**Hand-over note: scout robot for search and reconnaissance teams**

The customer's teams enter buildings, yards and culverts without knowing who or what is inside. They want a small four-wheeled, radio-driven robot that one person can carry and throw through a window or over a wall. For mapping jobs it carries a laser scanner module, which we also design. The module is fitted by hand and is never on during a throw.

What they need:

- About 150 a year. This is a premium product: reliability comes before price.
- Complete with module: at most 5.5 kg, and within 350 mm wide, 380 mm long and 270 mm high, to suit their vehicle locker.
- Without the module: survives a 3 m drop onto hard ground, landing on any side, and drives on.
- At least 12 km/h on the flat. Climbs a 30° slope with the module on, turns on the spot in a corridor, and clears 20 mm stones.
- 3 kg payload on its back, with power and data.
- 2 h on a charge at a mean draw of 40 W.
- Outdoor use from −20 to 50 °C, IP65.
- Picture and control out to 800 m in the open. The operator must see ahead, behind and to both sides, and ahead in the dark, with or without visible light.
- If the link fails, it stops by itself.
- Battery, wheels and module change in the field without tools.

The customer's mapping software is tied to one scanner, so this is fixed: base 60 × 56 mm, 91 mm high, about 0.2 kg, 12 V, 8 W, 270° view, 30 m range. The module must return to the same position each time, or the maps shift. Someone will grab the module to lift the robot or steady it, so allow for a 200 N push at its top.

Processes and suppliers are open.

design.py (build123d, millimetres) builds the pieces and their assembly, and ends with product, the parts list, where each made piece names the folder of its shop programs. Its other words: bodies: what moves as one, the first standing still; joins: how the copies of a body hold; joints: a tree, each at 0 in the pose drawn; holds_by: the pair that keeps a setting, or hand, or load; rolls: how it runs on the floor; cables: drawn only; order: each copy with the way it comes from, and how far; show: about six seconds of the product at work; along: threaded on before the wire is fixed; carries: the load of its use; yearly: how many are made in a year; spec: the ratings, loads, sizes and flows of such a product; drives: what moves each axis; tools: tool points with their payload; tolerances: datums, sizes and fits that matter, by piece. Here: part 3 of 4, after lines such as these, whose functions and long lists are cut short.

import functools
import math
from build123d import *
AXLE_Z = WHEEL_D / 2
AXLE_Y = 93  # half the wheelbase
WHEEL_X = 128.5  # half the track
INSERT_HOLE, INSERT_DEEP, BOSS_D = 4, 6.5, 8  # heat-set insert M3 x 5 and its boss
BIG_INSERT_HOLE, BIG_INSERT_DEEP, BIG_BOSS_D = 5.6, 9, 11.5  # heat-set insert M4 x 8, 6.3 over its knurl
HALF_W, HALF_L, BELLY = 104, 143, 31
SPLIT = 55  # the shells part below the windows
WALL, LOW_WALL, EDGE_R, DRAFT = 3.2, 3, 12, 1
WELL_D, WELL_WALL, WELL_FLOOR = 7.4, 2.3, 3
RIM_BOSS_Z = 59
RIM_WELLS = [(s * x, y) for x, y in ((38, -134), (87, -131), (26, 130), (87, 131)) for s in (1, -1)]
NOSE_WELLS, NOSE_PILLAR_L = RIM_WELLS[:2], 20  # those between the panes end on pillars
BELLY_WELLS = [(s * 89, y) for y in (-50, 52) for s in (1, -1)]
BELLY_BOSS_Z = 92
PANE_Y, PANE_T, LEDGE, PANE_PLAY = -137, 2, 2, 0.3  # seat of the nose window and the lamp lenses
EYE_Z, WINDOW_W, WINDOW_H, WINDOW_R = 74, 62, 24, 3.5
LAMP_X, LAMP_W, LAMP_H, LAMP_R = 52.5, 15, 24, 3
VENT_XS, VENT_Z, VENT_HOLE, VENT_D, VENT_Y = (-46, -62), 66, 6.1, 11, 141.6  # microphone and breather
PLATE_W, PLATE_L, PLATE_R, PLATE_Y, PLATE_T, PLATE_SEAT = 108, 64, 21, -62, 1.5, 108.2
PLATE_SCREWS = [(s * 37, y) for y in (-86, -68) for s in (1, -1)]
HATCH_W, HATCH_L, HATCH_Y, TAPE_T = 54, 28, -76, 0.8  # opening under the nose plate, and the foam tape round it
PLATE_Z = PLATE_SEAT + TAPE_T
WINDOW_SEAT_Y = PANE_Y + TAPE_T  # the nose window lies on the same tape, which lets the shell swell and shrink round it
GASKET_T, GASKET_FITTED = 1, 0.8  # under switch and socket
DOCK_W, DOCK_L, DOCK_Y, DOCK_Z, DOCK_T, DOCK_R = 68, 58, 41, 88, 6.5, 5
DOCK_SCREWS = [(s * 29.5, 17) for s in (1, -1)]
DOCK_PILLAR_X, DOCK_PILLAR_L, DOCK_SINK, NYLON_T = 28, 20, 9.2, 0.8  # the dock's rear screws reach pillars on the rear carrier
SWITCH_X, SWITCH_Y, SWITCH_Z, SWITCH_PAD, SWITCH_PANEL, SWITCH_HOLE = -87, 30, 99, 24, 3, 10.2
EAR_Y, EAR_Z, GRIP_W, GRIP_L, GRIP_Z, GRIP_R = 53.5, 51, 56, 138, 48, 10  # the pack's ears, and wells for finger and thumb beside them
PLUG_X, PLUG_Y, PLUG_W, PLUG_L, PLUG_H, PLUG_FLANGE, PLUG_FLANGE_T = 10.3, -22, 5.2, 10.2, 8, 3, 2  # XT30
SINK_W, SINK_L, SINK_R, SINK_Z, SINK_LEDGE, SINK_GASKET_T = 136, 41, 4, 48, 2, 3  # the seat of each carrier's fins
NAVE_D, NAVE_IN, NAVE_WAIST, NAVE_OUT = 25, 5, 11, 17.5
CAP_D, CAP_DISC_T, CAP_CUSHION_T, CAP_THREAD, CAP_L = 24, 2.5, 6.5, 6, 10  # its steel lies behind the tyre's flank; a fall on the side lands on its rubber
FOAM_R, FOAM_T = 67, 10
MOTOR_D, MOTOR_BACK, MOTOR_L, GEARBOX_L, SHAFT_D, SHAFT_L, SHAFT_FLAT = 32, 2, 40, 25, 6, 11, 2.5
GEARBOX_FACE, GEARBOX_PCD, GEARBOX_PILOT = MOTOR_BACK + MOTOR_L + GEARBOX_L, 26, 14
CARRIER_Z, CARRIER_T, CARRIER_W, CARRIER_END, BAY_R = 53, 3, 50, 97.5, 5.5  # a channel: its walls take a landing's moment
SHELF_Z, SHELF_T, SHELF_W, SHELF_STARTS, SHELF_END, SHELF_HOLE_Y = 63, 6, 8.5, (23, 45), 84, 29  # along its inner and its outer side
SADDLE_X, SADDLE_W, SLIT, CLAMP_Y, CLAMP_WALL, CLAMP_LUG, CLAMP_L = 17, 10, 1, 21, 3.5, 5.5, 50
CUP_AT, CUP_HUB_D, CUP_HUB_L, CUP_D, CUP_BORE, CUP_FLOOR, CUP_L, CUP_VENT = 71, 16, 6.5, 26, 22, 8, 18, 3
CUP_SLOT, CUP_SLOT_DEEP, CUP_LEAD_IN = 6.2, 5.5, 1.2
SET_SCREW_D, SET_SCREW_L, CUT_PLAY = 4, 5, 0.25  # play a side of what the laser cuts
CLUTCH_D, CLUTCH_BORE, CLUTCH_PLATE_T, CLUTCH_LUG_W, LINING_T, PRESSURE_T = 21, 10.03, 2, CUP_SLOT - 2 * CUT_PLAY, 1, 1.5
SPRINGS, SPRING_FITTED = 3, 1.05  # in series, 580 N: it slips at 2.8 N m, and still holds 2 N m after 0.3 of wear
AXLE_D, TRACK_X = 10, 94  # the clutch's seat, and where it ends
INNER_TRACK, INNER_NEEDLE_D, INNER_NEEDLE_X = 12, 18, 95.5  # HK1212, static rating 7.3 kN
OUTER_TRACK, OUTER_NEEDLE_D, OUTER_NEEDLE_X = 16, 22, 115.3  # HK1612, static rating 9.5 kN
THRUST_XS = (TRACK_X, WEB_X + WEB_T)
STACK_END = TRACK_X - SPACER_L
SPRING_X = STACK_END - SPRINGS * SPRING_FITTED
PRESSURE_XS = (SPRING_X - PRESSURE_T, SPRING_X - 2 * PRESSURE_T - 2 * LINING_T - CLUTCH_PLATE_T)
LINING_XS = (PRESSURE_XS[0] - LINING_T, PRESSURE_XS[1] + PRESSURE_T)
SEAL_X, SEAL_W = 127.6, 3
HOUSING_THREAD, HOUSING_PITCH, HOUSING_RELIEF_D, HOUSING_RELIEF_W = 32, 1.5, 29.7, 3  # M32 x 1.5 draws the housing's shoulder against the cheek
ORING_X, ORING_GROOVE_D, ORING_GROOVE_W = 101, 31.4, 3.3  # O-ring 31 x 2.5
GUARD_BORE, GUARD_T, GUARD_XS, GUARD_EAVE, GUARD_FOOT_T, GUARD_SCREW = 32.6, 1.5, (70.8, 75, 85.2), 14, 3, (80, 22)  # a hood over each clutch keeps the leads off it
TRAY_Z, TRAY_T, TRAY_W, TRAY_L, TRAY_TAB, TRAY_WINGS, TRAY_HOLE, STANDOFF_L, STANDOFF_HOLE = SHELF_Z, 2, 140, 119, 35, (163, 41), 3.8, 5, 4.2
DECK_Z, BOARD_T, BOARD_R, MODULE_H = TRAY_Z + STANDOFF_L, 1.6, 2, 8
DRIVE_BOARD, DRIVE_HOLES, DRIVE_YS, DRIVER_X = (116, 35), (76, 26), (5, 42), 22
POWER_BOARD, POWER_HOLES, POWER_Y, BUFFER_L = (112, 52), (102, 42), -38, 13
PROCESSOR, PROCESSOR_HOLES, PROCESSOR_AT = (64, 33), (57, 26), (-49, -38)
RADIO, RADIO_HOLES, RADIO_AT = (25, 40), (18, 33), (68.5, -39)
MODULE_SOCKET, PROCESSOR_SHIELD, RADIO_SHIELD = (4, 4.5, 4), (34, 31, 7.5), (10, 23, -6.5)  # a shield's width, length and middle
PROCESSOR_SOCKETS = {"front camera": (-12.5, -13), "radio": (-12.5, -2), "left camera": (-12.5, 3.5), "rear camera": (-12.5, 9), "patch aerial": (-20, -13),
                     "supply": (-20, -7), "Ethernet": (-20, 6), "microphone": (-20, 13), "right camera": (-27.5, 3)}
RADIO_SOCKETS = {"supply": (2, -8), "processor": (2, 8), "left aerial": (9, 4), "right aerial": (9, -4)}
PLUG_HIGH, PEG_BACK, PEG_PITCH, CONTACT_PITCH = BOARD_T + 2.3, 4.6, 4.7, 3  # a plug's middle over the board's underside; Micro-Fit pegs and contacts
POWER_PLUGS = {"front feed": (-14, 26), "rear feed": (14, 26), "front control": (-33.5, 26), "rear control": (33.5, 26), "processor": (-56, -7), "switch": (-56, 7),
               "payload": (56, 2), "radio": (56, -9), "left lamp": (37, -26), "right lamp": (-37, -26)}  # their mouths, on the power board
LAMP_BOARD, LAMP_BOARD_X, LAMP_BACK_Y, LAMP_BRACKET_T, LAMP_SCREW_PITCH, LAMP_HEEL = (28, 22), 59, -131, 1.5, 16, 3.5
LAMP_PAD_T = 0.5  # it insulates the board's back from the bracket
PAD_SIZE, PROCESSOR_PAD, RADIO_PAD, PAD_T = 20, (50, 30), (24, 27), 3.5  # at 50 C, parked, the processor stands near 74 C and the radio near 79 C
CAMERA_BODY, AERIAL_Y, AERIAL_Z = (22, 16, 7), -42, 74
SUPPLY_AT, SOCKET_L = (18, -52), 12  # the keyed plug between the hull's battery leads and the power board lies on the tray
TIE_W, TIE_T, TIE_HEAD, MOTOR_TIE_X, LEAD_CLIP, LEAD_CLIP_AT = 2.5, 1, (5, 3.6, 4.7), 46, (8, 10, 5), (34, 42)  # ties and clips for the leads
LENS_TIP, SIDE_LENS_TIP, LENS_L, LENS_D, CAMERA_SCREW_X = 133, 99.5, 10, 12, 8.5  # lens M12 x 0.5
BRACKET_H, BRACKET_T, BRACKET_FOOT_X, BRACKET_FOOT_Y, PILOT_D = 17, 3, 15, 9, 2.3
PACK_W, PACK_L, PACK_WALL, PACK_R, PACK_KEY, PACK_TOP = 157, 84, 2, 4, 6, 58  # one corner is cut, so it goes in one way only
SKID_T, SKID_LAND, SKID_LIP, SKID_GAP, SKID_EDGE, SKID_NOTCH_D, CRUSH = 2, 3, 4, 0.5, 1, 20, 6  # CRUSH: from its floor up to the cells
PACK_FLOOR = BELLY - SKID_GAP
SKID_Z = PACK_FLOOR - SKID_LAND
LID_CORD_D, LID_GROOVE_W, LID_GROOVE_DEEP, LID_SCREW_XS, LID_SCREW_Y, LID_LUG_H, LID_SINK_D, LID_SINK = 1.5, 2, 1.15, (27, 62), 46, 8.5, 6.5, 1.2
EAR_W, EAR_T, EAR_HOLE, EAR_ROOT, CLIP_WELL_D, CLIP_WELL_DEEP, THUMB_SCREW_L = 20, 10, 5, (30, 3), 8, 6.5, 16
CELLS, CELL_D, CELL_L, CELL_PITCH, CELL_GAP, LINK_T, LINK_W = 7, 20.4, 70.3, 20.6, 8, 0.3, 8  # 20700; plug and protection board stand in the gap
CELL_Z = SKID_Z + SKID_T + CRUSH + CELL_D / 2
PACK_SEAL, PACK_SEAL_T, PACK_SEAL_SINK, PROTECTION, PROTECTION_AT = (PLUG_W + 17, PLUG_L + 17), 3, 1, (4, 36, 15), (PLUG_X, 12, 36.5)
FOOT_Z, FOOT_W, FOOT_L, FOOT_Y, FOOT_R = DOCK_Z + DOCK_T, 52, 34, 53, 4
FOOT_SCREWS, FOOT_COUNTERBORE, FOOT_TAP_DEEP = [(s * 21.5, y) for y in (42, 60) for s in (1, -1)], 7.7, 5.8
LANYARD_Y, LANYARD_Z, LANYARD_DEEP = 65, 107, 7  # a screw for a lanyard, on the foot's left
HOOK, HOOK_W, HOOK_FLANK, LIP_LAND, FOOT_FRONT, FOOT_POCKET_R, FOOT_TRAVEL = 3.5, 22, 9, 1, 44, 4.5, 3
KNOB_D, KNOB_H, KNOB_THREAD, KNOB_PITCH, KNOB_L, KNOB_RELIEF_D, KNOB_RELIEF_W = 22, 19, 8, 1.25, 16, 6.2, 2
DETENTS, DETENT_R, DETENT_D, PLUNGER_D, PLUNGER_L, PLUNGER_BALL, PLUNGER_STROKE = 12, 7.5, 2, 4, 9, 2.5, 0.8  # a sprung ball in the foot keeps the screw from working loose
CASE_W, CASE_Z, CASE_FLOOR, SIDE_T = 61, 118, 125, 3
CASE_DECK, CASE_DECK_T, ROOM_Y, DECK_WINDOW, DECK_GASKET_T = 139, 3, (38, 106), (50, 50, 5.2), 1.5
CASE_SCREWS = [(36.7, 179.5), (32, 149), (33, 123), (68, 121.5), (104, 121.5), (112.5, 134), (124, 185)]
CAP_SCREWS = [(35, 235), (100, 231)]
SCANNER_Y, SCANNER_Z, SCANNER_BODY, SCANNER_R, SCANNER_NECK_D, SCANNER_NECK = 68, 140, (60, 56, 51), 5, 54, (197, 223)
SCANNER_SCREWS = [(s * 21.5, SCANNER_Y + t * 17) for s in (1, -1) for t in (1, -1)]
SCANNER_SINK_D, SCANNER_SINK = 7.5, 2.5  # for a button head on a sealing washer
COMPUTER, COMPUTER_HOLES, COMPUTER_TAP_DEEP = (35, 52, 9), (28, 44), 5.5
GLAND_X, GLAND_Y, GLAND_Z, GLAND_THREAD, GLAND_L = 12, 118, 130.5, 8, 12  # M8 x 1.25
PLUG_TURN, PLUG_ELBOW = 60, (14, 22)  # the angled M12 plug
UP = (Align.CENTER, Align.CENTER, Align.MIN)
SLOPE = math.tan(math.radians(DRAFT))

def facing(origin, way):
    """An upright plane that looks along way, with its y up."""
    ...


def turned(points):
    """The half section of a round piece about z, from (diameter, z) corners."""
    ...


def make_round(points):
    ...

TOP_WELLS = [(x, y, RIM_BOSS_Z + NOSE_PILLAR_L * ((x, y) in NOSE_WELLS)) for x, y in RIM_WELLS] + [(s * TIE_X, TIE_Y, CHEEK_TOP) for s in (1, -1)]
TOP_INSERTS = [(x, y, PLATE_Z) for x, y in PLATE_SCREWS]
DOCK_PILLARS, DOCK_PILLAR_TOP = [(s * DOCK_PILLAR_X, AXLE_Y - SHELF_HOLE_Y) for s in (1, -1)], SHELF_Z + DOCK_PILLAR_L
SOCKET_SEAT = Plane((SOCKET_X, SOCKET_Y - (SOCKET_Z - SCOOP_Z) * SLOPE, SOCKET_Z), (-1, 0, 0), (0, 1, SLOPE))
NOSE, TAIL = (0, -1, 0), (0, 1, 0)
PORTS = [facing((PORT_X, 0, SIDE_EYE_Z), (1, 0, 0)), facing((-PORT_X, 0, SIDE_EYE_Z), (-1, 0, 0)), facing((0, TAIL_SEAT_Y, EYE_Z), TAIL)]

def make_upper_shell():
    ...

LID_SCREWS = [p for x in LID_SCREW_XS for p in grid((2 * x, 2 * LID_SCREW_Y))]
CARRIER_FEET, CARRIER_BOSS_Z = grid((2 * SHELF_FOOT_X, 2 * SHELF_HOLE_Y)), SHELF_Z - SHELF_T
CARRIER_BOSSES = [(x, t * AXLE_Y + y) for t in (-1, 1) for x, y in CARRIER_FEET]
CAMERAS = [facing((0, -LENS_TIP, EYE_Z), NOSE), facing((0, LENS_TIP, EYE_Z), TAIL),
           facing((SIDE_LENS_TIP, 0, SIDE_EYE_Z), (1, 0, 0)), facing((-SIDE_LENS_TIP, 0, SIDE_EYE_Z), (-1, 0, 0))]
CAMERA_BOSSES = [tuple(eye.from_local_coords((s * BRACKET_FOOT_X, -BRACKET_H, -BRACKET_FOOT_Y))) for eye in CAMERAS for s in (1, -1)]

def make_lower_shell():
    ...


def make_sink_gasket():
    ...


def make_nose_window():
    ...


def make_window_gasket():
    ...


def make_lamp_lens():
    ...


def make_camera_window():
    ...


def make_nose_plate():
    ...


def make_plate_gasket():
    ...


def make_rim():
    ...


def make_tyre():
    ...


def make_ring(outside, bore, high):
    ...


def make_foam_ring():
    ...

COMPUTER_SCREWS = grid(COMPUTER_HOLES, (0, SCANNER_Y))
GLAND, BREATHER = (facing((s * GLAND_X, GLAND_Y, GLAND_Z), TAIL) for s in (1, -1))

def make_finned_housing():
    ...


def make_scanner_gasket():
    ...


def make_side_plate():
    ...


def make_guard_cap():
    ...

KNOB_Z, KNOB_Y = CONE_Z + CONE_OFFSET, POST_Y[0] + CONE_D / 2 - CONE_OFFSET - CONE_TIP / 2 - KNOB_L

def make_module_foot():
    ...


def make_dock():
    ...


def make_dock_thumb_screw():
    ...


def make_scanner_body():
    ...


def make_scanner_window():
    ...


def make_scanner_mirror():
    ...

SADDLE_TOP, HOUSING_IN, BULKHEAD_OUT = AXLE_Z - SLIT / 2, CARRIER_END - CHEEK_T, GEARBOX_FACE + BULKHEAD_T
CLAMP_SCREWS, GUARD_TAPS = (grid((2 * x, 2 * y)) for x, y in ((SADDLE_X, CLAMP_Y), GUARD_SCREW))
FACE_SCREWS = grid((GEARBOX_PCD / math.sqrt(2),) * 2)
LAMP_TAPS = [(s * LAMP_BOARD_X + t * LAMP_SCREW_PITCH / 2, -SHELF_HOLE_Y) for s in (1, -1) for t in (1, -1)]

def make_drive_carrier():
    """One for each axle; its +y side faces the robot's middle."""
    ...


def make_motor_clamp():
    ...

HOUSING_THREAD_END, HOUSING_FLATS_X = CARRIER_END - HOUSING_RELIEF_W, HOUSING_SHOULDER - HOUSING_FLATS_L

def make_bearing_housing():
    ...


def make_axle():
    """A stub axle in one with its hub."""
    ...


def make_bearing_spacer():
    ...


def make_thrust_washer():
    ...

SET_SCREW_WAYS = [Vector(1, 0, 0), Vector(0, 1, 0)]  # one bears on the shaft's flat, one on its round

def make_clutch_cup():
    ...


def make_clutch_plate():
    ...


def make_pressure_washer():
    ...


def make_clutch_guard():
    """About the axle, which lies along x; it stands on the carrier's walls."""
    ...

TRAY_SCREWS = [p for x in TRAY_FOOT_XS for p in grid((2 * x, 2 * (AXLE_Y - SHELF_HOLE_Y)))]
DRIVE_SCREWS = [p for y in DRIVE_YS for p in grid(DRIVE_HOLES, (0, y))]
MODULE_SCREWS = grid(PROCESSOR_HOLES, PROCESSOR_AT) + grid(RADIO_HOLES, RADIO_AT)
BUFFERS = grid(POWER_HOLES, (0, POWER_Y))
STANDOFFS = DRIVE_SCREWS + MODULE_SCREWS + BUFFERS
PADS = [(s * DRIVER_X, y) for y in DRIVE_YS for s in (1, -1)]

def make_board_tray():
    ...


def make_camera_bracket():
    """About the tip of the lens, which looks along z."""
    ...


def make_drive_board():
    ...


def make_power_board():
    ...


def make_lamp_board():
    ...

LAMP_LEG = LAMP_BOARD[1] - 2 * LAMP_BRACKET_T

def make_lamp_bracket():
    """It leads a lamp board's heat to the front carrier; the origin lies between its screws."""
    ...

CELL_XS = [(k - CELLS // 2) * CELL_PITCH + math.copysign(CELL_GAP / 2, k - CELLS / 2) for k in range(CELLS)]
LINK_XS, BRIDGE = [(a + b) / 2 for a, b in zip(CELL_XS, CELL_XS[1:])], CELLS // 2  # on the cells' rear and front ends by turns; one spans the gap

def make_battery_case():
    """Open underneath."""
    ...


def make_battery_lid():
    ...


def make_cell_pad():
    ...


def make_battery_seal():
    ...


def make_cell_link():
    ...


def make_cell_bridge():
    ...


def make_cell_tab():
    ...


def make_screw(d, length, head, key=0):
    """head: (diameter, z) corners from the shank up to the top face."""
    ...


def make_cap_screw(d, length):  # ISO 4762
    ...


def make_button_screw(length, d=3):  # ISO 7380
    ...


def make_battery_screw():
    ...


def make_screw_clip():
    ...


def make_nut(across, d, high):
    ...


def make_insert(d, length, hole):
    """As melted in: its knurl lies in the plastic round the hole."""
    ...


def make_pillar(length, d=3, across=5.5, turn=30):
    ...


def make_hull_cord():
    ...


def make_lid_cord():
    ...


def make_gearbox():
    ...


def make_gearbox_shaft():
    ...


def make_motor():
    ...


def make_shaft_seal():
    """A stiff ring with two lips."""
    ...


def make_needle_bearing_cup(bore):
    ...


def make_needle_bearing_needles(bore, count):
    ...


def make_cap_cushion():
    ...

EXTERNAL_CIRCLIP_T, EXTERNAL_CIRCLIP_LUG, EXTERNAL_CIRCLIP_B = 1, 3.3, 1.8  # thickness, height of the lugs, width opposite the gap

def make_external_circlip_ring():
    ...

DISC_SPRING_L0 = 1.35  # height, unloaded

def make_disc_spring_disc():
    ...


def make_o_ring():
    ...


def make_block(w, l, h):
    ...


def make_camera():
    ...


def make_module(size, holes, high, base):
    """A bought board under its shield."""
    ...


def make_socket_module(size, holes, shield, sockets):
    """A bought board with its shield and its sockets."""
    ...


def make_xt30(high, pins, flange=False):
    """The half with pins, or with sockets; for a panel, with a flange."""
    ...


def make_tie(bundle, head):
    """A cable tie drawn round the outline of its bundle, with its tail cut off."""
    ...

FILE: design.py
def make_motor_tie():
    """Round a gearbox and the two leads on top of it."""
    big, small, apart = MOTOR_D / 2, 4, MOTOR_D / 2 - 1.3
    up = (big - small) / apart
    flank = [(r * math.sqrt(1 - up ** 2), y + r * up) for r, y in ((big, 0), (small, apart))]
    with BuildSketch(mode=Mode.PRIVATE) as bundle:
        Circle(big)
        Polygon(*flank, *[(-x, y) for x, y in flank[::-1]], align=None)
        with Locations((0, apart)):
            Circle(small)
    return make_tie(bundle.sketch, Rot(0, 0, -55) * Pos(0, big))


def make_supply_tie():
    """Round the mated plug and the tray."""
    return make_tie(Pos(-TRAY_T / 2, 0) * Rectangle(PLUG_W + TRAY_T, PLUG_L), Rot(0, 0, -90) * Pos(0, PLUG_W / 2))


def make_lead_clip():
    w, l, h = LEAD_CLIP
    with BuildPart() as clip:
        Box(w, l, h, align=UP)
        with Locations((-1, 0, 1)):
            Box(w, l, h - 2, align=UP, mode=Mode.SUBTRACT)
        with Locations((0.5 - w / 2, 0, 2)):  # the barb at its mouth
            Box(1, l, h - 3, align=UP)
    return clip.part


def make_plunger_body():
    r = PLUNGER_BALL / 2
    with BuildPart() as body:
        revolve(turned([(0, -PLUNGER_L), (PLUNGER_D - 0.6, -PLUNGER_L), (PLUNGER_D, 0.3 - PLUNGER_L), (PLUNGER_D, -0.3), (PLUNGER_D - 0.6, 0),
                        (2 * r, 0), (2 * r, -0.6 * PLUNGER_L), (0, -0.6 * PLUNGER_L)]), Axis.Z)
        with Locations((0, 0, -PLUNGER_L)):
            Box(PLUNGER_D, 0.6, 1.4, mode=Mode.SUBTRACT)
    return body.part


def make_plunger_ball():
    with BuildPart() as ball:
        Sphere(PLUNGER_BALL / 2 - 0.01)
    return ball.part


def make_switch_shaft():
    return make_round([(0, -5), (6, -5), (6, 12), (0, 12)])


def make_switch_knob():
    with BuildPart() as knob:
        revolve(turned([(16, 0), (21, 0), (20, 9), (18, 10.5), (0, 10.5), (0, 8.5), (6, 8.5), (6, 3.2), (16, 3.2)]), Axis.Z)
        with PolarLocations(11.2, 12):
            Cylinder(1.6, 24, mode=Mode.SUBTRACT)
    return knob.part


def make_payload_plug():
    """An angled M12 plug; its cable leaves along y."""
    with BuildPart() as plug:
        revolve(turned([(0, -7), (12, -7), (12, 0.5), (15, 0.5), (15, 7), (13, 7), (13, 19.5), (11, 21), (0, 21)]), Axis.Z)
        with Locations(facing((0, 0, PLUG_ELBOW[0]), TAIL)):
            Cone(5.5, 3.5, PLUG_ELBOW[1], align=UP)
    return plug.part


def make_gland():
    with BuildPart() as gland:
        revolve(turned([(4.1, -GLAND_L), (GLAND_THREAD, -GLAND_L), (GLAND_THREAD, 3), (10.5, 3), (10.5, 9), (8, 12), (4.1, 12)]), Axis.Z)
        add(make_nut(11, GLAND_THREAD, 2.5))
    return gland.part


# ================================================================ places
CORNERS = [Plane((0, t * AXLE_Y, AXLE_Z), (0, 0, 1), (s, 0, 0)).location for t in (-1, 1) for s in (1, -1)]  # front left, front right, rear left, rear right
CARRIERS = [Pos(0, -AXLE_Y, 0), Pos(0, AXLE_Y, 0) * Rot(0, 0, 180)]
FLIP = Rot(180, 0, 0)
CUP_TURNS = [Rot(0, 0, -45 - 25 * s * t) for t in (-1, 1) for s in (1, -1)]  # so turned, both set screws of a cup look clear of the carrier
LUG_TAKE_UP = Rot(0, 0, math.degrees((CUP_SLOT - CLUTCH_LUG_W) / CUP_D))  # the lugs lie against the flanks that drive them
SOCKET = SOCKET_SEAT.location
PLUG = SOCKET * Pos(0, 0, 4) * Rot(0, 0, -PLUG_TURN)
SWITCH = Pos(SWITCH_X, SWITCH_Y, SWITCH_Z - SWITCH_PANEL)
LAMPS = [Plane((s * LAMP_BOARD_X, LAMP_BACK_Y, EYE_Z), (s, 0, 0), NOSE).location for s in (1, -1)]
AERIALS = [facing((s * (HALF_W - WALL - (AERIAL_Z - SPLIT) * SLOPE - 0.05), AERIAL_Y, AERIAL_Z), (-s, 0, -SLOPE)).location for s in (1, -1)]
SUPPLY_Z = TRAY_Z + TRAY_T + PLUG_W / 2
SUPPLY = Plane((*SUPPLY_AT, SUPPLY_Z), (0, 0, 1), (1, 0, 0)).location
BUFFER_Z = DECK_Z + 1.5  # on a spacer washer
POWER_Z = BUFFER_Z + BUFFER_L
COMPUTER_Z = CASE_FLOOR + 1
DETENT_Y = KNOB_Y + math.sqrt((PLUNGER_BALL / 2) ** 2 - (DETENT_D / 2) ** 2)  # the middle of the ball, where it lies in a dimple
PLUNGER = facing((DETENT_R, DETENT_Y - PLUNGER_BALL / 2 + PLUNGER_STROKE, KNOB_Z), NOSE).location


def axles(*xs, turn=Rot()):
    """A place on each axle for each distance from the robot's middle."""
    return [corner * Pos(0, 0, x) * turn for corner in CORNERS for x in xs]


def cups(x, turn=Rot()):
    return [place * cup * turn for place, cup in zip(axles(x), CUP_TURNS)]


def spots(points, z, turn=Rot()):
    return [Pos(x, y, z) * turn for x, y in points]


def on_carriers(points, z, turn=Rot()):
    return [carrier * place for carrier in CARRIERS for place in spots(points, z, turn)]


def cell_end(k, x, z=0):
    """The plane of a link on the +y end (k even) or the -y end of the cells."""
    return facing((x, (-1) ** k * CELL_L / 2, CELL_Z + z), (0, (-1) ** k, 0)).location


CELL_FEET = [facing((x, -(-1) ** k * CELL_L / 2, CELL_Z), (0, (-1) ** k, 0)).location for k, x in enumerate(CELL_XS)]  # plus and minus by turns
EARS = spots([(0, EAR_Y), (0, -EAR_Y)], EAR_Z, FLIP)
SHELL_SEATS = [Pos(x, y, z + WELL_FLOOR) for x, y, z in TOP_WELLS] + spots(BELLY_WELLS, BELLY_BOSS_Z - WELL_FLOOR, FLIP)
SIDE_SEATS = [facing((s * (CASE_W / 2 + SIDE_T), y, z), (s, 0, 0)).location for s in (1, -1) for y, z in CASE_SCREWS + CAP_SCREWS]

if __name__ == "__main__":
    m3x8, m3x12, button6, button8 = make_cap_screw(3, 8), make_cap_screw(3, 12), make_button_screw(6), make_button_screw(8)
    insert3, insert4 = make_insert(3, 5, INSERT_HOLE), make_insert(4, 8, BIG_INSERT_HOLE)
    set_screw = make_screw(SET_SCREW_D, SET_SCREW_L, [(SET_SCREW_D, 0)], 2)

    def copies(places, piece):
        return [place * piece for place in places]

    assembly = Compound(children=[
        Pos() * make_lower_shell(),  # Lower shell-1
        Pos() * make_upper_shell(),  # Upper shell-1
        Pos() * make_hull_cord(),  # Hull seal-1
        *copies(spots(RIM_WELLS, RIM_BOSS_Z), insert3),  # Rim insert
        *copies([Pos(*p) for p in TOP_INSERTS] + spots(BELLY_WELLS, BELLY_BOSS_Z, FLIP), insert3),  # Deck insert
        *copies(spots(CARRIER_BOSSES, CARRIER_BOSS_Z) + EARS, insert4),  # Floor insert
        *copies(spots(DOCK_SCREWS, DOCK_Z), insert4),  # Dock insert
        *copies(spots([(0, -AXLE_Y), (0, AXLE_Y)], SINK_Z + LOW_WALL), make_sink_gasket()),  # Sink gasket
        *copies(SHELL_SEATS, make_ring(7, 3.2, 0.5)),  # Sealing washer
        *copies([seat * Pos(0, 0, 0.5) for seat in SHELL_SEATS], m3x8),  # Shell screw
        *copies(spots(DOCK_PILLARS, SHELF_Z), make_pillar(DOCK_PILLAR_L, 4, 7, 0)),  # Pillar
        *copies(spots(DOCK_PILLARS, DOCK_PILLAR_TOP), make_ring(9, 4.3, NYLON_T)),  # Pillar sealing washer
        *copies(spots(NOSE_WELLS, RIM_BOSS_Z), make_pillar(NOSE_PILLAR_L)),  # Nose pillar
        facing((0, WINDOW_SEAT_Y, EYE_Z), NOSE).location * make_window_gasket(),  # Window gasket-1
        facing((0, PANE_Y, EYE_Z), NOSE).location * make_nose_window(),  # Nose window-1
        *copies([facing((s * LAMP_X, PANE_Y, EYE_Z), NOSE).location for s in (1, -1)], make_lamp_lens()),  # Lamp lens
        *copies([port.location for port in PORTS], make_camera_window()),  # Camera window
        Pos(0, PLATE_Y, PLATE_SEAT) * make_plate_gasket(),  # Plate gasket-1
        Pos(0, PLATE_Y, PLATE_Z) * make_nose_plate(),  # Nose plate-1
        *copies(spots(PLATE_SCREWS, PLATE_Z + PLATE_T), button6),  # Plate screw
        *copies([facing((x, VENT_Y, VENT_Z), TAIL).location for x in VENT_XS] + [BREATHER.location], make_round([(0, 0), (VENT_D, 0), (VENT_D, 0.3), (0, 0.3)])),  # Vent membrane
        *copies(CARRIERS, make_drive_carrier()),  # Drive carrier
        *copies(spots(CARRIER_BOSSES, SHELF_Z), make_cap_screw(4, 14)),  # Carrier screw
        *copies(axles(MOTOR_BACK), make_motor()),  # Wheel motor
        *copies(axles(GEARBOX_FACE), make_gearbox()),  # Gearbox
        *copies(cups(GEARBOX_FACE), make_gearbox_shaft()),  # Gearbox shaft

        *copies([face * Pos(x, y) for face in axles(BULKHEAD_OUT) for x, y in FACE_SCREWS], m3x8),  # Gearbox screw
        *copies([Plane((s * SADDLE_X, t * AXLE_Y, AXLE_Z), (0, 1, 0), (1, 0, 0)).location for t in (-1, 1) for s in (1, -1)], make_motor_clamp()),  # Motor clamp
        *copies(on_carriers(CLAMP_SCREWS, AXLE_Z + SLIT / 2 + CLAMP_LUG), m3x12),  # Clamp screw
        *copies(cups(CUP_AT), make_clutch_cup()),  # Clutch cup
        *copies([cup * facing(way * (r + SET_SCREW_L), way).location for cup in cups(CUP_AT + CUP_HUB_L / 2) for way, r in zip(SET_SCREW_WAYS, (SHAFT_FLAT, SHAFT_D / 2))],
                set_screw),  # Cup set screw, thread lock
        *copies(axles(0), make_bearing_housing()),  # Bearing housing
        *copies(axles(ORING_X), make_o_ring()),  # Housing O-ring
        *copies(axles(INNER_NEEDLE_X), make_needle_bearing_cup(INNER_TRACK)),  # Inner needle bearing cup
        *copies(axles(INNER_NEEDLE_X), make_needle_bearing_needles(INNER_TRACK, 17)),  # Inner needle bearing cage
        *copies(axles(OUTER_NEEDLE_X), make_needle_bearing_cup(OUTER_TRACK)),  # Outer needle bearing cup
        *copies(axles(OUTER_NEEDLE_X), make_needle_bearing_needles(OUTER_TRACK, 22)),  # Outer needle bearing cage
        *copies(axles(*THRUST_XS), make_thrust_washer()),  # Thrust washer
        *copies(axles(STACK_END), make_bearing_spacer()),  # Bearing spacer
        *copies(axles(SEAL_X + SEAL_W, turn=FLIP), make_shaft_seal()),  # Shaft seal
        *copies(axles(0), make_axle()),  # Axle
        *copies(axles(*PRESSURE_XS), make_pressure_washer()),  # Pressure washer
        *copies(axles(*LINING_XS), make_ring(CLUTCH_D, AXLE_D + 0.2, LINING_T)),  # Friction washer
        *copies(cups(LINING_XS[1] + LINING_T, LUG_TAKE_UP), make_clutch_plate()),  # Clutch plate
        *copies([first * Pos(0, 0, k * SPRING_FITTED) * Rot(180 * k, 0, 0) * Pos(0, 0, -DISC_SPRING_L0 / 2) for first in axles(SPRING_X + SPRING_FITTED / 2) for k in range(SPRINGS)],
                make_disc_spring_disc()),  # Disc spring
        *copies(axles(PRESSURE_XS[1] - EXTERNAL_CIRCLIP_T, turn=Rot(0, 0, 90)), make_external_circlip_ring()),  # Axle circlip
        *copies([carrier * Pos(0, 0, AXLE_Z) * Rot(0, 0, turn) for carrier, turns in zip(CARRIERS, ((0, 180), (180, 0))) for turn in turns], make_clutch_guard()),  # Clutch guard
        *copies(on_carriers(GUARD_TAPS, SADDLE_TOP + GUARD_FOOT_T), button8),  # Guard screw
        *copies(axles(WHEEL_X), make_rim()),  # Rim
        *copies(axles(WHEEL_X), make_tyre()),  # Tyre
        *copies(axles(*[WHEEL_X + (k - 1.5) * FOAM_T for k in range(3)]), make_foam_ring()),  # Foam ring
        *copies(axles(WHEEL_X + NAVE_OUT), make_screw(CAP_THREAD, CAP_L, [(CAP_THREAD, 0), (CAP_D, 0), (CAP_D, CAP_DISC_T)])),  # Wheel cap
        *copies(axles(WHEEL_X + NAVE_OUT + CAP_DISC_T), make_cap_cushion()),  # Wheel cap cushion
        Pos(0, 0, TRAY_Z) * make_board_tray(),  # Board tray-1
        *copies(spots(TRAY_SCREWS, TRAY_Z + TRAY_T), m3x8),  # Tray screw
        *copies(spots(STANDOFFS, TRAY_Z), make_ring(STANDOFF_HOLE, 3, STANDOFF_L)),  # Tray standoff
        *copies(spots(PADS, TRAY_Z + TRAY_T), make_block(PAD_SIZE, PAD_SIZE, PAD_T)),  # Thermal pad
        Pos(*PROCESSOR_AT, TRAY_Z + TRAY_T) * make_block(*PROCESSOR_PAD, PAD_T),  # Processor thermal pad-1
        Pos(*RADIO_AT, TRAY_Z + TRAY_T) * make_block(*RADIO_PAD, PAD_T),  # Radio thermal pad-1
        *copies(spots([(0, y) for y in DRIVE_YS], DECK_Z), make_drive_board()),  # Drive board
        Pos(*PROCESSOR_AT, DECK_Z) * make_socket_module(PROCESSOR, PROCESSOR_HOLES, PROCESSOR_SHIELD, PROCESSOR_SOCKETS),  # Processor module-1
        Pos(*RADIO_AT, DECK_Z) * make_socket_module(RADIO, RADIO_HOLES, RADIO_SHIELD, RADIO_SOCKETS),  # Radio module-1
        *copies(spots(BUFFERS, DECK_Z), make_ring(7, 3.2, BUFFER_Z - DECK_Z)),  # Buffer washer
        *copies(spots(BUFFERS, BUFFER_Z), make_round([(0, -6), (3, -6), (3, 0), (8, 0), (8, BUFFER_L), (3, BUFFER_L), (3, BUFFER_L - 5), (0, BUFFER_L - 5)])),  # Board buffer
        Pos(0, POWER_Y, POWER_Z) * make_power_board(),  # Power board-1
        *copies(spots(DRIVE_SCREWS + MODULE_SCREWS, DECK_Z + BOARD_T) + spots(BUFFERS, POWER_Z + BOARD_T), button6),  # Board screw
        *copies(LAMPS, make_lamp_board()),  # Lamp board
        *copies(spots([(s * LAMP_BOARD_X, LAMP_BACK_Y + LAMP_PAD_T / 2) for s in (1, -1)], SHELF_Z + 2 * LAMP_BRACKET_T), make_block(LAMP_BOARD[0], LAMP_PAD_T, LAMP_LEG)),  # Lamp thermal pad
        *copies(spots([(s * LAMP_BOARD_X, -AXLE_Y - SHELF_HOLE_Y) for s in (1, -1)], SHELF_Z, Rot(0, 0, 180)), make_lamp_bracket()),  # Lamp bracket
        *copies([CARRIERS[0] * place for place in spots(LAMP_TAPS, SHELF_Z + LAMP_BRACKET_T)], button8),  # Lamp screw
        *copies([eye.location for eye in CAMERAS], make_camera_bracket()),  # Camera bracket
        *copies([eye.location for eye in CAMERAS[:1]], make_camera()),  # Front camera
        *copies([eye.location for eye in CAMERAS[1:]], make_camera()),  # Camera
        *copies([eye.location * Pos(s * CAMERA_SCREW_X, 0, BRACKET_T - LENS_L) for eye in CAMERAS for s in (1, -1)], make_cap_screw(2, 6)),  # Camera screw
        *copies([Pos(x, y, z + BRACKET_T) for x, y, z in CAMERA_BOSSES], make_screw(2.9, 9.5, [(2.9, 0), (5.5, 0), (5.5, 1.4), (3.6, 2.4)], 2)),  # Bracket screw
        facing((VENT_XS[0], VENT_Y - 2.3, VENT_Z), TAIL).location * make_round([(0, 0), (6, 0), (6, 2.2), (0, 2.2)]),  # Microphone-1
        *copies(AERIALS, make_block(40, 8, 0.6)),  # Strip aerial
        Pos(0, HATCH_Y, PLATE_Z) * FLIP * make_block(25, 25, 6),  # Patch aerial-1
        SWITCH * make_round([(0, -13), (16, -13), (16, -GASKET_FITTED), (10, -GASKET_FITTED), (10, 6.5), (6.1, 6.5), (6.1, -5), (0, -5)]),  # Main switch-1
        SWITCH * FLIP * make_ring(15.6, 10.1, GASKET_T),  # Switch gasket-1
        SWITCH * make_switch_shaft(),  # Switch shaft-1
        SWITCH * Pos(0, 0, SWITCH_PANEL) * make_nut(13, 10, 2),  # Switch nut-1
        SWITCH * Pos(0, 0, SWITCH_PANEL + 0.5) * make_switch_knob(),  # Switch knob-1
        SOCKET * make_round([(0, -9), (16, -9), (16, GASKET_FITTED), (20, GASKET_FITTED), (20, 4), (12, 4), (12, -5), (0, -5)]),  # Payload socket-1
        SOCKET * make_ring(19.8, 16.1, GASKET_T),  # Socket gasket-1
        SOCKET * Pos(0, 0, -WALL - WALL * SLOPE - 3) * make_nut(19, 16, 3),  # Socket nut-1
        Pos(PLUG_X, PLUG_Y, PACK_TOP) * make_xt30(PLUG_H, True, True),  # Battery plug-1
        SUPPLY * Pos(0, 0, -SOCKET_L) * make_xt30(SOCKET_L, False),  # Supply socket-1
        SUPPLY * make_xt30(PLUG_H, True),  # Supply plug-1
        SUPPLY * make_supply_tie(),  # Supply tie-1
        *copies([Plane((s * MOTOR_TIE_X, t * AXLE_Y, AXLE_Z), (0, t, 0), (t, 0, 0)).location for t in (-1, 1) for s in (1, -1)], make_motor_tie()),  # Motor tie
        *copies([Pos(s * LEAD_CLIP_AT[0], LEAD_CLIP_AT[1], DOCK_Z - WALL) * FLIP * Rot(0, 0, 90 - 90 * s) for s in (1, -1)], make_lead_clip()),  # Lead clip
        Pos() * make_battery_case(),  # Battery case-1
        *copies(CELL_FEET, make_round([(0, 0), (CELL_D - 0.8, 0), (CELL_D, 0.5), (CELL_D, CELL_L - 1.7), (CELL_D - 0.8, CELL_L - 1.2), (8, CELL_L - 1.2), (8, CELL_L), (0, CELL_L)])),  # Cell
        *copies([foot * Pos(0, 0, CELL_L - 1.2) for foot in CELL_FEET], make_ring(19.5, 11, 0.3)),  # Cell insulator
        *copies([cell_end(k, x) for k, x in enumerate(LINK_XS) if k != BRIDGE], make_cell_link()),  # Cell link
        cell_end(BRIDGE, LINK_XS[BRIDGE]) * make_cell_bridge(),  # Cell bridge-1
        *copies([cell_end(1, CELL_XS[0]), cell_end(0, CELL_XS[-1])], make_cell_tab()),  # Cell tab
        Pos(PROTECTION_AT) * make_block(*PROTECTION),  # Protection board-1
        Pos() * make_battery_lid(),  # Battery lid-1
        Pos() * make_lid_cord(),  # Lid seal-1
        *copies(spots([(x, 0) for x in CELL_XS], SKID_Z + SKID_T), make_cell_pad()),  # Cell pad
        *copies(spots(LID_SCREWS, PACK_FLOOR, FLIP), insert3),  # Lid insert
        *copies(spots(LID_SCREWS, SKID_Z + LID_SINK, FLIP), button8),  # Lid screw
        Pos(PLUG_X, PLUG_Y, PACK_TOP - SOCKET_L) * make_xt30(SOCKET_L, False),  # Battery socket-1
        Pos(PLUG_X, PLUG_Y, PACK_TOP) * make_battery_seal(),  # Battery seal-1
        *copies([ear * Pos(0, 0, EAR_T) for ear in EARS], make_battery_screw()),  # Battery thumb screw
        *copies([ear * Pos(0, 0, 0.2) for ear in EARS], make_screw_clip()),  # Thumb screw clip
        Pos() * make_dock(),  # Dock-1
        *copies(spots(DOCK_SCREWS, FOOT_Z), make_button_screw(14, 4)),  # Dock screw
        *copies(spots(DOCK_PILLARS, FOOT_Z - (DOCK_SINK - 8.96) / 2), make_screw(4, 20, [(4, -2.48), (8.96, 0)], 2.5)),  # Pillar screw
        Pos() * make_module_foot(),  # Module foot-1
        facing((0, KNOB_Y, KNOB_Z), NOSE).location * make_dock_thumb_screw(),  # Dock thumb screw-1
        PLUNGER * make_plunger_body(),  # Ball plunger body-1
        Pos(DETENT_R, DETENT_Y, KNOB_Z) * make_plunger_ball(),  # Ball plunger ball-1
        facing((FOOT_W / 2, LANYARD_Y, LANYARD_Z), (1, 0, 0)).location * make_button_screw(5),  # Lanyard screw-1
        *copies(spots(FOOT_SCREWS, FOOT_Z + FOOT_COUNTERBORE, FLIP), make_cap_screw(3, 20)),  # Foot screw
        Pos() * make_finned_housing(),  # Finned housing-1
        Pos(0, SCANNER_Y, CASE_FLOOR) * make_block(COMPUTER[0] - 2, COMPUTER_HOLES[1] - 6, 1.25),  # Computer thermal pad-1
        Pos(0, SCANNER_Y, COMPUTER_Z) * make_module(COMPUTER, COMPUTER_HOLES, COMPUTER[2], 3),  # Module computer-1
        *copies(spots(COMPUTER_SCREWS, CASE_FLOOR), make_ring(6, 3.2, 1)),  # Computer spacer
        *copies(spots(COMPUTER_SCREWS, COMPUTER_Z + 3), button8),  # Computer screw
        *copies(spots(SCANNER_SCREWS, CASE_FLOOR), make_ring(6, 3.2, SCANNER_Z - CASE_FLOOR)),  # Scanner spacer
        Pos(0, SCANNER_Y, SCANNER_Z) * make_scanner_body(),  # Scanner body-1
        Pos(0, SCANNER_Y, SCANNER_NECK[0]) * make_scanner_window(),  # Scanner window-1
        Pos(0, SCANNER_Y, SCANNER_NECK[0] - 1) * make_scanner_mirror(),  # Scanner mirror-1
        *copies(spots(SCANNER_SCREWS, CASE_Z + SCANNER_SINK, FLIP), make_ring(7, 3.2, 0.5)),  # Scanner sealing washer
        *copies(spots(SCANNER_SCREWS, CASE_Z + SCANNER_SINK - 0.5, FLIP), make_button_screw(25)),  # Scanner screw
        Pos(0, SCANNER_Y, CASE_DECK) * make_scanner_gasket(),  # Scanner gasket-1
        Pos() * make_guard_cap(),  # Guard cap-1
        *copies([Plane.YZ.offset(x).location for x in (CASE_W / 2, -CASE_W / 2 - SIDE_T)], make_side_plate()),  # Side plate
        *copies(SIDE_SEATS, button8),  # Side screw
        GLAND.location * make_gland(),  # Cable gland-1
        PLUG * make_payload_plug(),  # Payload plug-1
    ])


# ================================================================ product
def each(name, count, first=1):
    return [f"{name}-{k}" for k in range(first, first + count)]


def at_corner(k, name, count=1):
    """The copies of a piece that belong to wheel k."""
    return each(name, count, k * count + 1)


def made(folder, material, finish, **more):
    return {"folder": folder, "material": material, "finish": finish, **more}


def unit(name, material, finish, grams, *threads, **more):
    return {"bought": name, "material": material, "finish": finish, "grams": grams, **({"threads": list(threads)} if threads else {}), **more}


def thread(male, d, pitch, start, end):
    return {"male": male, "d": d, "pitch": pitch, "from": list(start), "to": list(end)}


def along_z(male, d, pitch, z0, z1, at=(0, 0)):
    return thread(male, d, pitch, (*at, z0), (*at, z1))


def put(copies, way, travel=60, **more):
    return {"put": [copies] if isinstance(copies, str) else copies, "from": list(way), "travel": travel, **more}


def cable(d, colour, *corners):
    """Straight runs from corner to corner, with bends of 3.2 diameters' radius."""
    corners = [Vector(p) for p in corners]
    ways = [(b - a).normalized() for a, b in zip(corners, corners[1:])]
    through = [(corners[0], ways[0])]
    for corner, a, b in zip(corners[1:], ways, ways[1:]):
        leg = 3.2 * d * math.tan(math.radians(a.get_angle(b)) / 2)
        through += [(corner - a * leg, a), (corner + b * leg, b)]
    through.append((corners[-1], ways[-1]))
    through = [here for here, last in zip(through, [None] + through) if not last or (here[0] - last[0]).length > 0.5]
    return {"d": d, "finish": f"{colour} rubber", "through": [["hull", [round(v, 2) for v in p], [round(v, 3) for v in way]] for p, way in through]}


def board_plug(name, out=0, aside=0):
    """A point on the line out of a plug of the power board."""
    x, y = POWER_PLUGS[name]
    on_end = abs(x) == POWER_BOARD[0] / 2
    return x + (math.copysign(out, x) if on_end else aside), POWER_Y + y + (aside if on_end else math.copysign(out, y)), POWER_Z + PLUG_HIGH


WHEELS = ["front left wheel", "front right wheel", "rear left wheel", "rear right wheel"]
OUTWARD = [(1, 0, 0), (-1, 0, 0)] * 2
INWARD = [(-1, 0, 0), (1, 0, 0)] * 2
ABOVE, BELOW, SOCKET_WAY = (0, 0, 1), (0, 0, -1), (0, 1, round(SLOPE, 4))
HULL_GREY, BLACK_ANODISED, STAINLESS = "#52567a plastic", "#1f1f2d anodised aluminium", "stainless steel"
GEARMOTOR = "brushless planetary gear motor 32 mm, 24 V, 50 W, 15:1, 530 rpm, 0.8 N m, 2.5 A, Hall sensor encoder, thermistor"
SCANNER = "laser scanner, 270 deg, 30 m, 12 V, 8 W, mirror motor with encoder, IP67, leads from its base"
BALL_PLUNGER = "ball plunger M4 x 9, slot, stainless, 4 to 9 N"
MAIN_SWITCH = "sealed rotary switch with detent, 2 positions, M10 bush, 30 V 0.5 A, IP67"
M12_SOCKET = "panel socket M12, A-coded, 8 poles with leads, M16 x 1.5 bush, 30 V, 2 A, IP67"
INNER_BEARING, OUTER_BEARING = "drawn cup needle bearing HK1212, 12 x 18 x 12", "drawn cup needle bearing HK1612, 16 x 22 x 12"
WHEEL_CAP = "soft-grip thumb screw M6 x 10, head 24 x 9 of rubber 70 Shore A bonded on a steel disc, with a nylon locking patch"
TURNING = [("Gearbox shaft", 1), ("Clutch cup", 1), ("Cup set screw, thread lock", 2), ("Clutch plate", 1), ("Friction washer", 2), ("Pressure washer", 2),
           ("Disc spring", SPRINGS), ("Axle circlip", 1), ("Bearing spacer", 1), ("Axle", 1),
           ("Rim", 1), ("Tyre", 1), ("Foam ring", 3), ("Wheel cap", 1), ("Wheel cap cushion", 1)]

PIECES = {
    "Upper shell": made("upper_shell", "PA6", HULL_GREY),  # the shells are of a toughened, light-stabilised PA6
    "Lower shell": made("lower_shell", "PA6", HULL_GREY),
    "Nose window": made("nose_window", "PC", "clear"),
    "Window gasket": made("window_gasket", "foam", "grey foam"),  # acrylic foam tape, adhesive on both faces
    "Lamp lens": made("lamp_lens", "PC", "white plastic"),
    "Camera window": made("camera_window", "PC", "clear"),
    "Nose plate": made("nose_plate", "phenolic laminate", "#b6b8d4 plastic"),  # woven glass laminate
    "Plate gasket": made("plate_gasket", "foam", "grey foam"),  # acrylic foam tape, adhesive on both faces
    "Rim": made("rim", "PA6-GF30", "#2b2c3e plastic"),  # an impact-modified grade
    "Tyre": made("tyre", "rubber NR", "#3d3f57 rubber"),
    "Foam ring": made("foam_ring", "foam", "grey foam"),
    "Drive carrier": made("drive_carrier", "aluminium 7075-T6", BLACK_ANODISED,
                          threads=[thread(False, HOUSING_THREAD, HOUSING_PITCH, (s * CARRIER_END, 0, AXLE_Z), (s * HOUSING_IN, 0, AXLE_Z)) for s in (1, -1)]),
    "Sink gasket": made("sink_gasket", "foam", "black foam"),
    "Motor clamp": made("motor_clamp", "aluminium 6061-T6", "aluminium"),
    "Bearing housing": made("bearing_housing", "aluminium 7075-T6", BLACK_ANODISED, threads=[along_z(True, HOUSING_THREAD, HOUSING_PITCH, HOUSING_THREAD_END, HOUSING_IN)]),
    "Axle": made("axle", "stainless steel 420", STAINLESS),
    "Bearing spacer": made("bearing_spacer", "stainless steel 303", STAINLESS),
    "Clutch cup": made("clutch_cup", "aluminium 7075-T6", "aluminium"),
    "Clutch plate": made("clutch_plate", "stainless steel 420", STAINLESS),
    "Pressure washer": made("pressure_washer", "stainless steel 420", STAINLESS),
    "Thrust washer": made("thrust_washer", "phosphor bronze", "bronze"),
    "Clutch guard": made("clutch_guard", "PA12", "black plastic"),
    "Board tray": made("board_tray", "aluminium 6061-T6", "aluminium"),
    "Camera bracket": made("camera_bracket", "PA12", "black plastic"),
    "Drive board": made("drive_board", "FR4", "green"),
    "Power board": made("power_board", "FR4", "green"),
    "Lamp board": made("lamp_board", "FR4", "white"),
    "Lamp bracket": made("lamp_bracket", "aluminium 5052-H32", "aluminium"),
    "Battery case": made("battery_case", "PA12", "#33354a plastic"),
    "Battery lid": made("battery_lid", "aluminium 7075-T6", BLACK_ANODISED),
    "Cell pad": made("cell_pad", "foam", "black foam"),
    "Battery seal": made("battery_seal", "foam", "black foam"),
    "Cell link": made("cell_link", "copper", "copper"),
    "Cell bridge": made("cell_bridge", "copper", "copper"),
    "Cell tab": made("cell_tab", "copper", "copper"),
    "Dock": made("dock", "aluminium 6061-T6", "#3c3d54 anodised aluminium"),
    "Dock thumb screw": made("dock_thumb_screw", "stainless steel 303", "#24253a black oxide",
                             threads=[along_z(True, KNOB_THREAD, KNOB_PITCH, -KNOB_RELIEF_W, -KNOB_L)]),
    "Module foot": made("module_foot", "aluminium 6061-T6", BLACK_ANODISED,
                        threads=[thread(False, KNOB_THREAD, KNOB_PITCH, (0, FOOT_Y - FOOT_L / 2, KNOB_Z), (0, FOOT_FRONT, KNOB_Z))]),
    "Scanner gasket": made("scanner_gasket", "foam", "black foam"),
    "Finned housing": made("finned_housing", "aluminium 6061-T6", "#2a2b40 anodised aluminium"),
    "Side plate": made("side_plate", "aluminium 5052-H32", BLACK_ANODISED),
    "Guard cap": made("guard_cap", "aluminium 6061-T6", "#4a4c6c anodised aluminium"),
    "Wheel motor": unit(GEARMOTOR, "steel", "black paint", 135),
    "Gearbox": unit(GEARMOTOR, "steel", "steel", 100, *[along_z(False, 3, 0.5, 0, -5, p) for p in FACE_SCREWS]),
    "Gearbox shaft": unit(GEARMOTOR, "steel C45", "steel", 4),  # ordered 11 long, with a flat
    "Inner needle bearing cup": unit(INNER_BEARING, "case-hardened sheet steel", "bright steel", 5.5),
    "Inner needle bearing cage": unit(INNER_BEARING, "bearing steel 100Cr6 needles in a steel cage", "bright steel", 4.5),
    "Outer needle bearing cup": unit(OUTER_BEARING, "case-hardened sheet steel", "bright steel", 6.6),
    "Outer needle bearing cage": unit(OUTER_BEARING, "bearing steel 100Cr6 needles in a steel cage", "bright steel", 5.4),
    "Shaft seal": unit("double-lip shaft seal SD 16 x 22 x 3 for drawn cup needle bearings, polyurethane lips", "TPU", "black rubber", 1),
    "Axle circlip": unit("shaft circlip DIN 471 10 x 1, groove 9.6 x 1.1", "spring steel", "blackened spring steel", 0.43, flexible=True),
    "Disc spring": unit("disc spring DIN 2093 B, 20 x 10.2 x 0.8, 748 N", "spring steel 51CrV4", "phosphated, dark grey", 1.5, flexible=True),
    "Friction washer": unit("friction lining washer 21 x 10.2 x 1", "phenolic laminate", "brown plastic", 0.5),
    "Cup set screw, thread lock": {"bought": "ISO4026 M4x5"},
    "Housing O-ring": {"bought": "ORING 31x2.5"},
    "Wheel cap": unit(WHEEL_CAP, "stainless steel 303", "#1f1f2d black oxide", 11, along_z(True, CAP_THREAD, 1, 0, -CAP_L)),
    "Wheel cap cushion": unit(WHEEL_CAP, "rubber NBR", "#1f1f2d rubber", 3.4),
    "Hull seal": unit("O-ring cord 2 mm, silicone, joined to a ring", "silicone", "black rubber", 4.3),
    "Rim insert": {"bought": "INSERT M3x5"},
    "Deck insert": {"bought": "INSERT M3x5"},
    "Lid insert": {"bought": "INSERT M3x5"},
    "Lid seal": unit("O-ring cord 1.5 mm, silicone, joined to a ring", "silicone", "black rubber", 1),
    "Lid screw": {"bought": "ISO7380 M3x8", "finish": STAINLESS},
    **{name: unit("knurled heat-set insert M4 x 8, 6.3 outside, for a 5.6 hole", "brass", "brass", 1.1, along_z(False, 4, 0.7, 0, -8)) for name in ("Floor insert", "Dock insert")},
    "Sealing washer": {"bought": "NYLON M3"},
    "Pillar sealing washer": {"bought": "NYLON M4"},
    "Shell screw": {"bought": "ISO4762 M3x8", "finish": "blackened stainless steel"},
    "Carrier screw": {"bought": "ISO4762 M4x14"},
    "Gearbox screw": {"bought": "ISO4762 M3x8"},
    "Clamp screw": {"bought": "ISO4762 M3x12"},
    "Tray screw": {"bought": "ISO4762 M3x8"},
    "Foot screw": {"bought": "ISO4762 M3x20", "finish": STAINLESS},
    "Camera screw": {"bought": "ISO4762 M2x6"},
    "Plate screw": {"bought": "ISO7380 M3x6", "finish": STAINLESS},
    "Side screw": {"bought": "ISO7380 M3x8", "finish": STAINLESS},
    "Board screw": {"bought": "ISO7380 M3x6"},
    "Lamp screw": {"bought": "ISO7380 M3x8"},
    "Guard screw": {"bought": "ISO7380 M3x8"},
    "Dock screw": {"bought": "ISO7380 M4x14", "finish": STAINLESS},
    "Pillar screw": {"bought": "ISO10642 M4x20", "finish": STAINLESS},
    "Computer screw": {"bought": "ISO7380 M3x8"},
    "Lanyard screw": {"bought": "ISO7380 M3x5", "finish": STAINLESS},
    "Scanner screw": {"bought": "ISO7380 M3x25", "finish": STAINLESS},
    "Scanner sealing washer": {"bought": "NYLON M3"},
    "Bracket screw": {"bought": "TAPPING 2.9x9.5"},
    "Tray standoff": {"bought": "STANDOFF M3x5"},
    "Nose pillar": unit("male-female hexagon standoff M3 x 20 + 6, 5.5 across flats, nickel plated", "brass", "nickel", 4,
                        along_z(True, 3, 0.5, 0, -6), along_z(False, 3, 0.5, NOSE_PILLAR_L, NOSE_PILLAR_L - 8)),
    "Pillar": unit("male-female hexagon standoff M4 x 20 + 6, 7 across flats, blind thread, stainless", "stainless steel 303", STAINLESS, 6.4,
                   along_z(True, 4, 0.7, 0, -6), along_z(False, 4, 0.7, DOCK_PILLAR_L, DOCK_PILLAR_L - 10)),
    "Buffer washer": unit("aluminium round spacer M3 x 1.5, plain, outside 7", "aluminium", "aluminium", 0.1),
    "Scanner spacer": unit("aluminium round spacer M3 x 15, plain, outside 6", "aluminium", "aluminium", 0.8),
    "Computer spacer": unit("aluminium round spacer M3 x 1, plain, outside 6", "aluminium", "aluminium", 0.1),
    "Thumb screw clip": {"bought": "DIN6799 3.2", "finish": STAINLESS},
    "Battery thumb screw": unit("captive knurled thumb screw DIN 464 M4 x 16, head 16, grooved for its clip, with a nylon locking patch", "stainless steel 303", STAINLESS, 9,
                                along_z(True, 4, 0.7, -EAR_T, -THUMB_SCREW_L)),
    "Board buffer": unit("rubber buffer mount 8 x 13 M3, stud 6 mm and tapped hole", "rubber and steel", "black rubber", 2,
                         along_z(True, 3, 0.5, 0, -6), along_z(False, 3, 0.5, BUFFER_L, BUFFER_L - 5)),
    "Thermal pad": unit("thermal pad 20 x 20 x 3.5, 6 W/mK, self-adhesive", "silicone", "pink rubber", 4),
    "Processor thermal pad": unit("thermal pad 50 x 30 x 3.5, 6 W/mK, self-adhesive", "silicone", "pink rubber", 15),
    "Radio thermal pad": unit("thermal pad 24 x 27 x 3.5, 6 W/mK, self-adhesive", "silicone", "pink rubber", 6.5),
    "Lamp thermal pad": unit("thermal pad 28 x 19 x 0.5, 1 W/mK, adhesive on both sides", "silicone", "pink rubber", 0.6),
    "Computer thermal pad": unit("thermal pad 33 x 38 x 1.25, 3 W/mK, self-adhesive", "silicone", "pink rubber", 3),
    "Vent membrane": unit("self-adhesive breather vent 11 mm, membrane on a polyester carrier, IP67", "polyester", "dark grey plastic", 0.1),
    "Microphone": unit("waterproof electret microphone 6 mm with leads, -42 dB", "aluminium", "aluminium", 0.2),
    "Front camera": unit("camera module, 5 megapixel, lens M12 x 0.5, 110 deg, 5 V, 1 W", "plastic", "black plastic", 9, *[along_z(False, 2, 0.4, -LENS_L, -LENS_L - 5, (s * CAMERA_SCREW_X, 0)) for s in (1, -1)]),
    "Camera": unit("camera module, VGA, lens M12 x 0.5, 5 V, 0.5 W", "plastic", "black plastic", 8, *[along_z(False, 2, 0.4, -LENS_L, -LENS_L - 5, (s * CAMERA_SCREW_X, 0)) for s in (1, -1)]),
    "Processor module": unit("video processor module with four camera inputs, satellite receiver and Ethernet, 5 V, 5 W", "FR4 and steel", "steel", 30),
    "Radio module": unit("digital radio module 2.4 GHz, two aerial sockets, 12 V, 5 W", "FR4 and steel", "steel", 22),
    "Strip aerial": unit("self-adhesive strip antenna 2.4 GHz, 40 x 8", "plastic", "black plastic", 1),
    "Patch aerial": unit("ceramic patch antenna for satellite positioning, 25 x 25", "ceramic", "beige plastic", 12),
    "Main switch": unit(MAIN_SWITCH, "zinc and plastic", "nickel", 9, along_z(True, 10, 0.75, 0, 6.5)),

    "Switch shaft": unit(MAIN_SWITCH, "brass", "nickel", 3),
    "Switch nut": unit(MAIN_SWITCH, "brass", "nickel", 1, along_z(False, 10, 0.75, 0, 2)),
    "Switch gasket": unit("flat sealing ring for an M10 bush, 1 thick, NBR", "rubber NBR", "black rubber", 0.1),
    "Socket gasket": unit("flat sealing ring for an M16 bush, 1 thick, NBR", "rubber NBR", "black rubber", 0.1),
    "Switch knob": unit("low control knob 21 x 10.5, fluted, for a knurled 6 mm shaft", "ABS", "black plastic", 3),
    "Payload socket": unit(M12_SOCKET, "brass, nickel plated", "nickel", 20, along_z(True, 16, 1.5, -9, -0.5), along_z(False, 12, 1, -5, 4)),
    "Socket nut": unit(M12_SOCKET, "brass, nickel plated", "nickel", 3, along_z(False, 16, 1.5, 0, 3)),
    "Payload plug": unit("moulded angled plug M12, A-coded, 8 poles, 30 V, 2 A, IP67", "plastic and brass", "black plastic", 14, along_z(True, 12, 1, -7, 0)),
    "Cable gland": unit("cable gland M8 x 1.25, long thread, cable 3 to 5 mm, IP68", "nylon", "black plastic", 2, along_z(True, GLAND_THREAD, 1.25, -GLAND_L, 0)),
    "Battery plug": unit("XT30 panel connector with flange, male, 30 A", "PA6 and brass", "yellow plastic", 1.5),
    "Battery socket": unit("XT30 connector, female, 30 A", "PA6 and brass", "yellow plastic", 1),
    "Supply socket": unit("XT30 connector, female, 30 A", "PA6 and brass", "yellow plastic", 1),
    "Supply plug": unit("XT30 connector, male, 30 A", "PA6 and brass", "yellow plastic", 1),
    "Supply tie": unit("releasable cable tie 2.5 x 100, nylon, 80 N", "nylon", "black plastic", 0.2, flexible=True),
    "Motor tie": unit("cable tie 2.5 x 160, heat-stabilised nylon, 80 N", "nylon", "black plastic", 0.4, flexible=True),
    "Lead clip": unit("self-adhesive cable clip 8 x 10, nylon, for leads to 3 mm", "nylon", "black plastic", 0.3),
    "Cell": unit("lithium-ion battery cell 20700, high-drain, 3.6 V, 3.5 Ah, 30 A continuous", "steel, nickel plated", "green plastic", 60),
    "Cell insulator": unit("self-adhesive fish paper ring for the plus end of a 20700", "card", "dark green card", 0.05),
    "Protection board": unit("battery protection board with balancer and thermistor, 7S, 20 A", "FR4", "blue plastic", 6),
    "Module computer": unit("single-board computer on a heat spreader, with Ethernet, 12 V, 5 W", "FR4 and aluminium", "aluminium", 35),
    "Scanner body": unit(SCANNER, "aluminium and plastic", "#4c4e70 paint", 180, *[along_z(False, 3, 0.5, 0, 10, (x, y - SCANNER_Y)) for x, y in SCANNER_SCREWS]),
    "Scanner window": unit(SCANNER, "PC", "#45476a plastic", 25),
    "Ball plunger body": unit(BALL_PLUNGER, "stainless steel 303", STAINLESS, 0.67, along_z(True, PLUNGER_D, 0.7, -PLUNGER_L, 0)),
    "Ball plunger ball": unit(BALL_PLUNGER, "stainless steel 420", STAINLESS, 0.06),
    "Scanner mirror": unit(SCANNER, "aluminium", "chrome", 8),
}

TRAY_PADS = [*each("Thermal pad", len(PADS)), "Processor thermal pad-1", "Radio thermal pad-1"]
JOINS = [[a, "Lower shell-1", "press"] for a in each("Rim insert", 8) + each("Floor insert", 10)]
JOINS += [[a, "Upper shell-1", "press"] for a in each("Deck insert", 8) + each("Dock insert", 2)]
JOINS += [[a, "Upper shell-1", "glue"] for a in ["Window gasket-1", "Microphone-1", *each("Lamp lens", 2), *each("Camera window", 3), *each("Vent membrane", 2), *each("Strip aerial", 2)]]
JOINS += [[a, "Lower shell-1", "glue"] for a in each("Sink gasket", 2)]  # self-adhesive
JOINS += [[f"Lamp thermal pad-{n}", f"{a}-{n}", "glue"] for n in (1, 2) for a in ("Lamp board", "Lamp bracket")]
JOINS += [[a, "Board tray-1", "press"] for a in each("Tray standoff", len(STANDOFFS))] + [[a, "Board tray-1", "glue"] for a in TRAY_PADS]
JOINS += [["Supply tie-1", a, "tie"] for a in ("Board tray-1", "Supply socket-1", "Supply plug-1")] + [[a, "Upper shell-1", "glue"] for a in each("Lead clip", 2)]
JOINS += [[a, "Battery case-1", "glue"] for a in ["Protection board-1", *each("Cell", CELLS)]]
JOINS += [[a, "Battery case-1", "press"] for a in each("Lid insert", len(LID_SCREWS))] + [[a, "Battery lid-1", "glue"] for a in each("Cell pad", CELLS)]
LINKS = [*each("Cell link", BRIDGE), "Cell bridge-1", *each("Cell link", CELLS - BRIDGE - 2, BRIDGE + 1)]
JOINS += [[link, f"Cell-{k + j}", "weld"] for k, link in enumerate(LINKS) for j in (1, 2)]  # by laser
JOINS += [["Cell tab-1", "Cell-1", "weld"], ["Cell tab-2", f"Cell-{CELLS}", "weld"], ["Battery socket-1", "Battery case-1", "glue"], ["Battery seal-1", "Battery case-1", "glue"],
          ["Battery plug-1", "Lower shell-1", "glue"], ["Patch aerial-1", "Nose plate-1", "glue"], ["Switch knob-1", "Switch shaft-1", "press"],
          ["Computer thermal pad-1", "Finned housing-1", "glue"], ["Plate gasket-1", "Upper shell-1", "glue"], ["Plate gasket-1", "Nose plate-1", "glue"],
          ["Window gasket-1", "Nose window-1", "glue"]]
JOINS += [[f"Cell insulator-{k + 1}", f"Cell-{k + 1}", "glue"] for k in range(CELLS)]
JOINS += [[a, "Finned housing-1", "glue"] for a in ("Scanner gasket-1", "Vent membrane-3")]  # self-adhesive
JOINS += [[a, "Finned housing-1", "glue"] for a in each("Side plate", 2)]  # bedded on a liquid gasket that can be parted; the screws hold them
for k in range(4):
    n = k + 1
    JOINS += [[f"{name}-{n}", f"Bearing housing-{n}", "press"] for name in ("Inner needle bearing cup", "Outer needle bearing cup", "Shaft seal")]
    JOINS += [[lining, f"Clutch plate-{n}", "glue"] for lining in at_corner(k, "Friction washer", 2)]  # bonded, as on any friction disc
    JOINS += [[f"Motor clamp-{n}", f"Wheel motor-{n}", "clamp"], [f"Tyre-{n}", f"Rim-{n}", "glue"], [f"Motor tie-{n}", f"Gearbox-{n}", "tie"]]
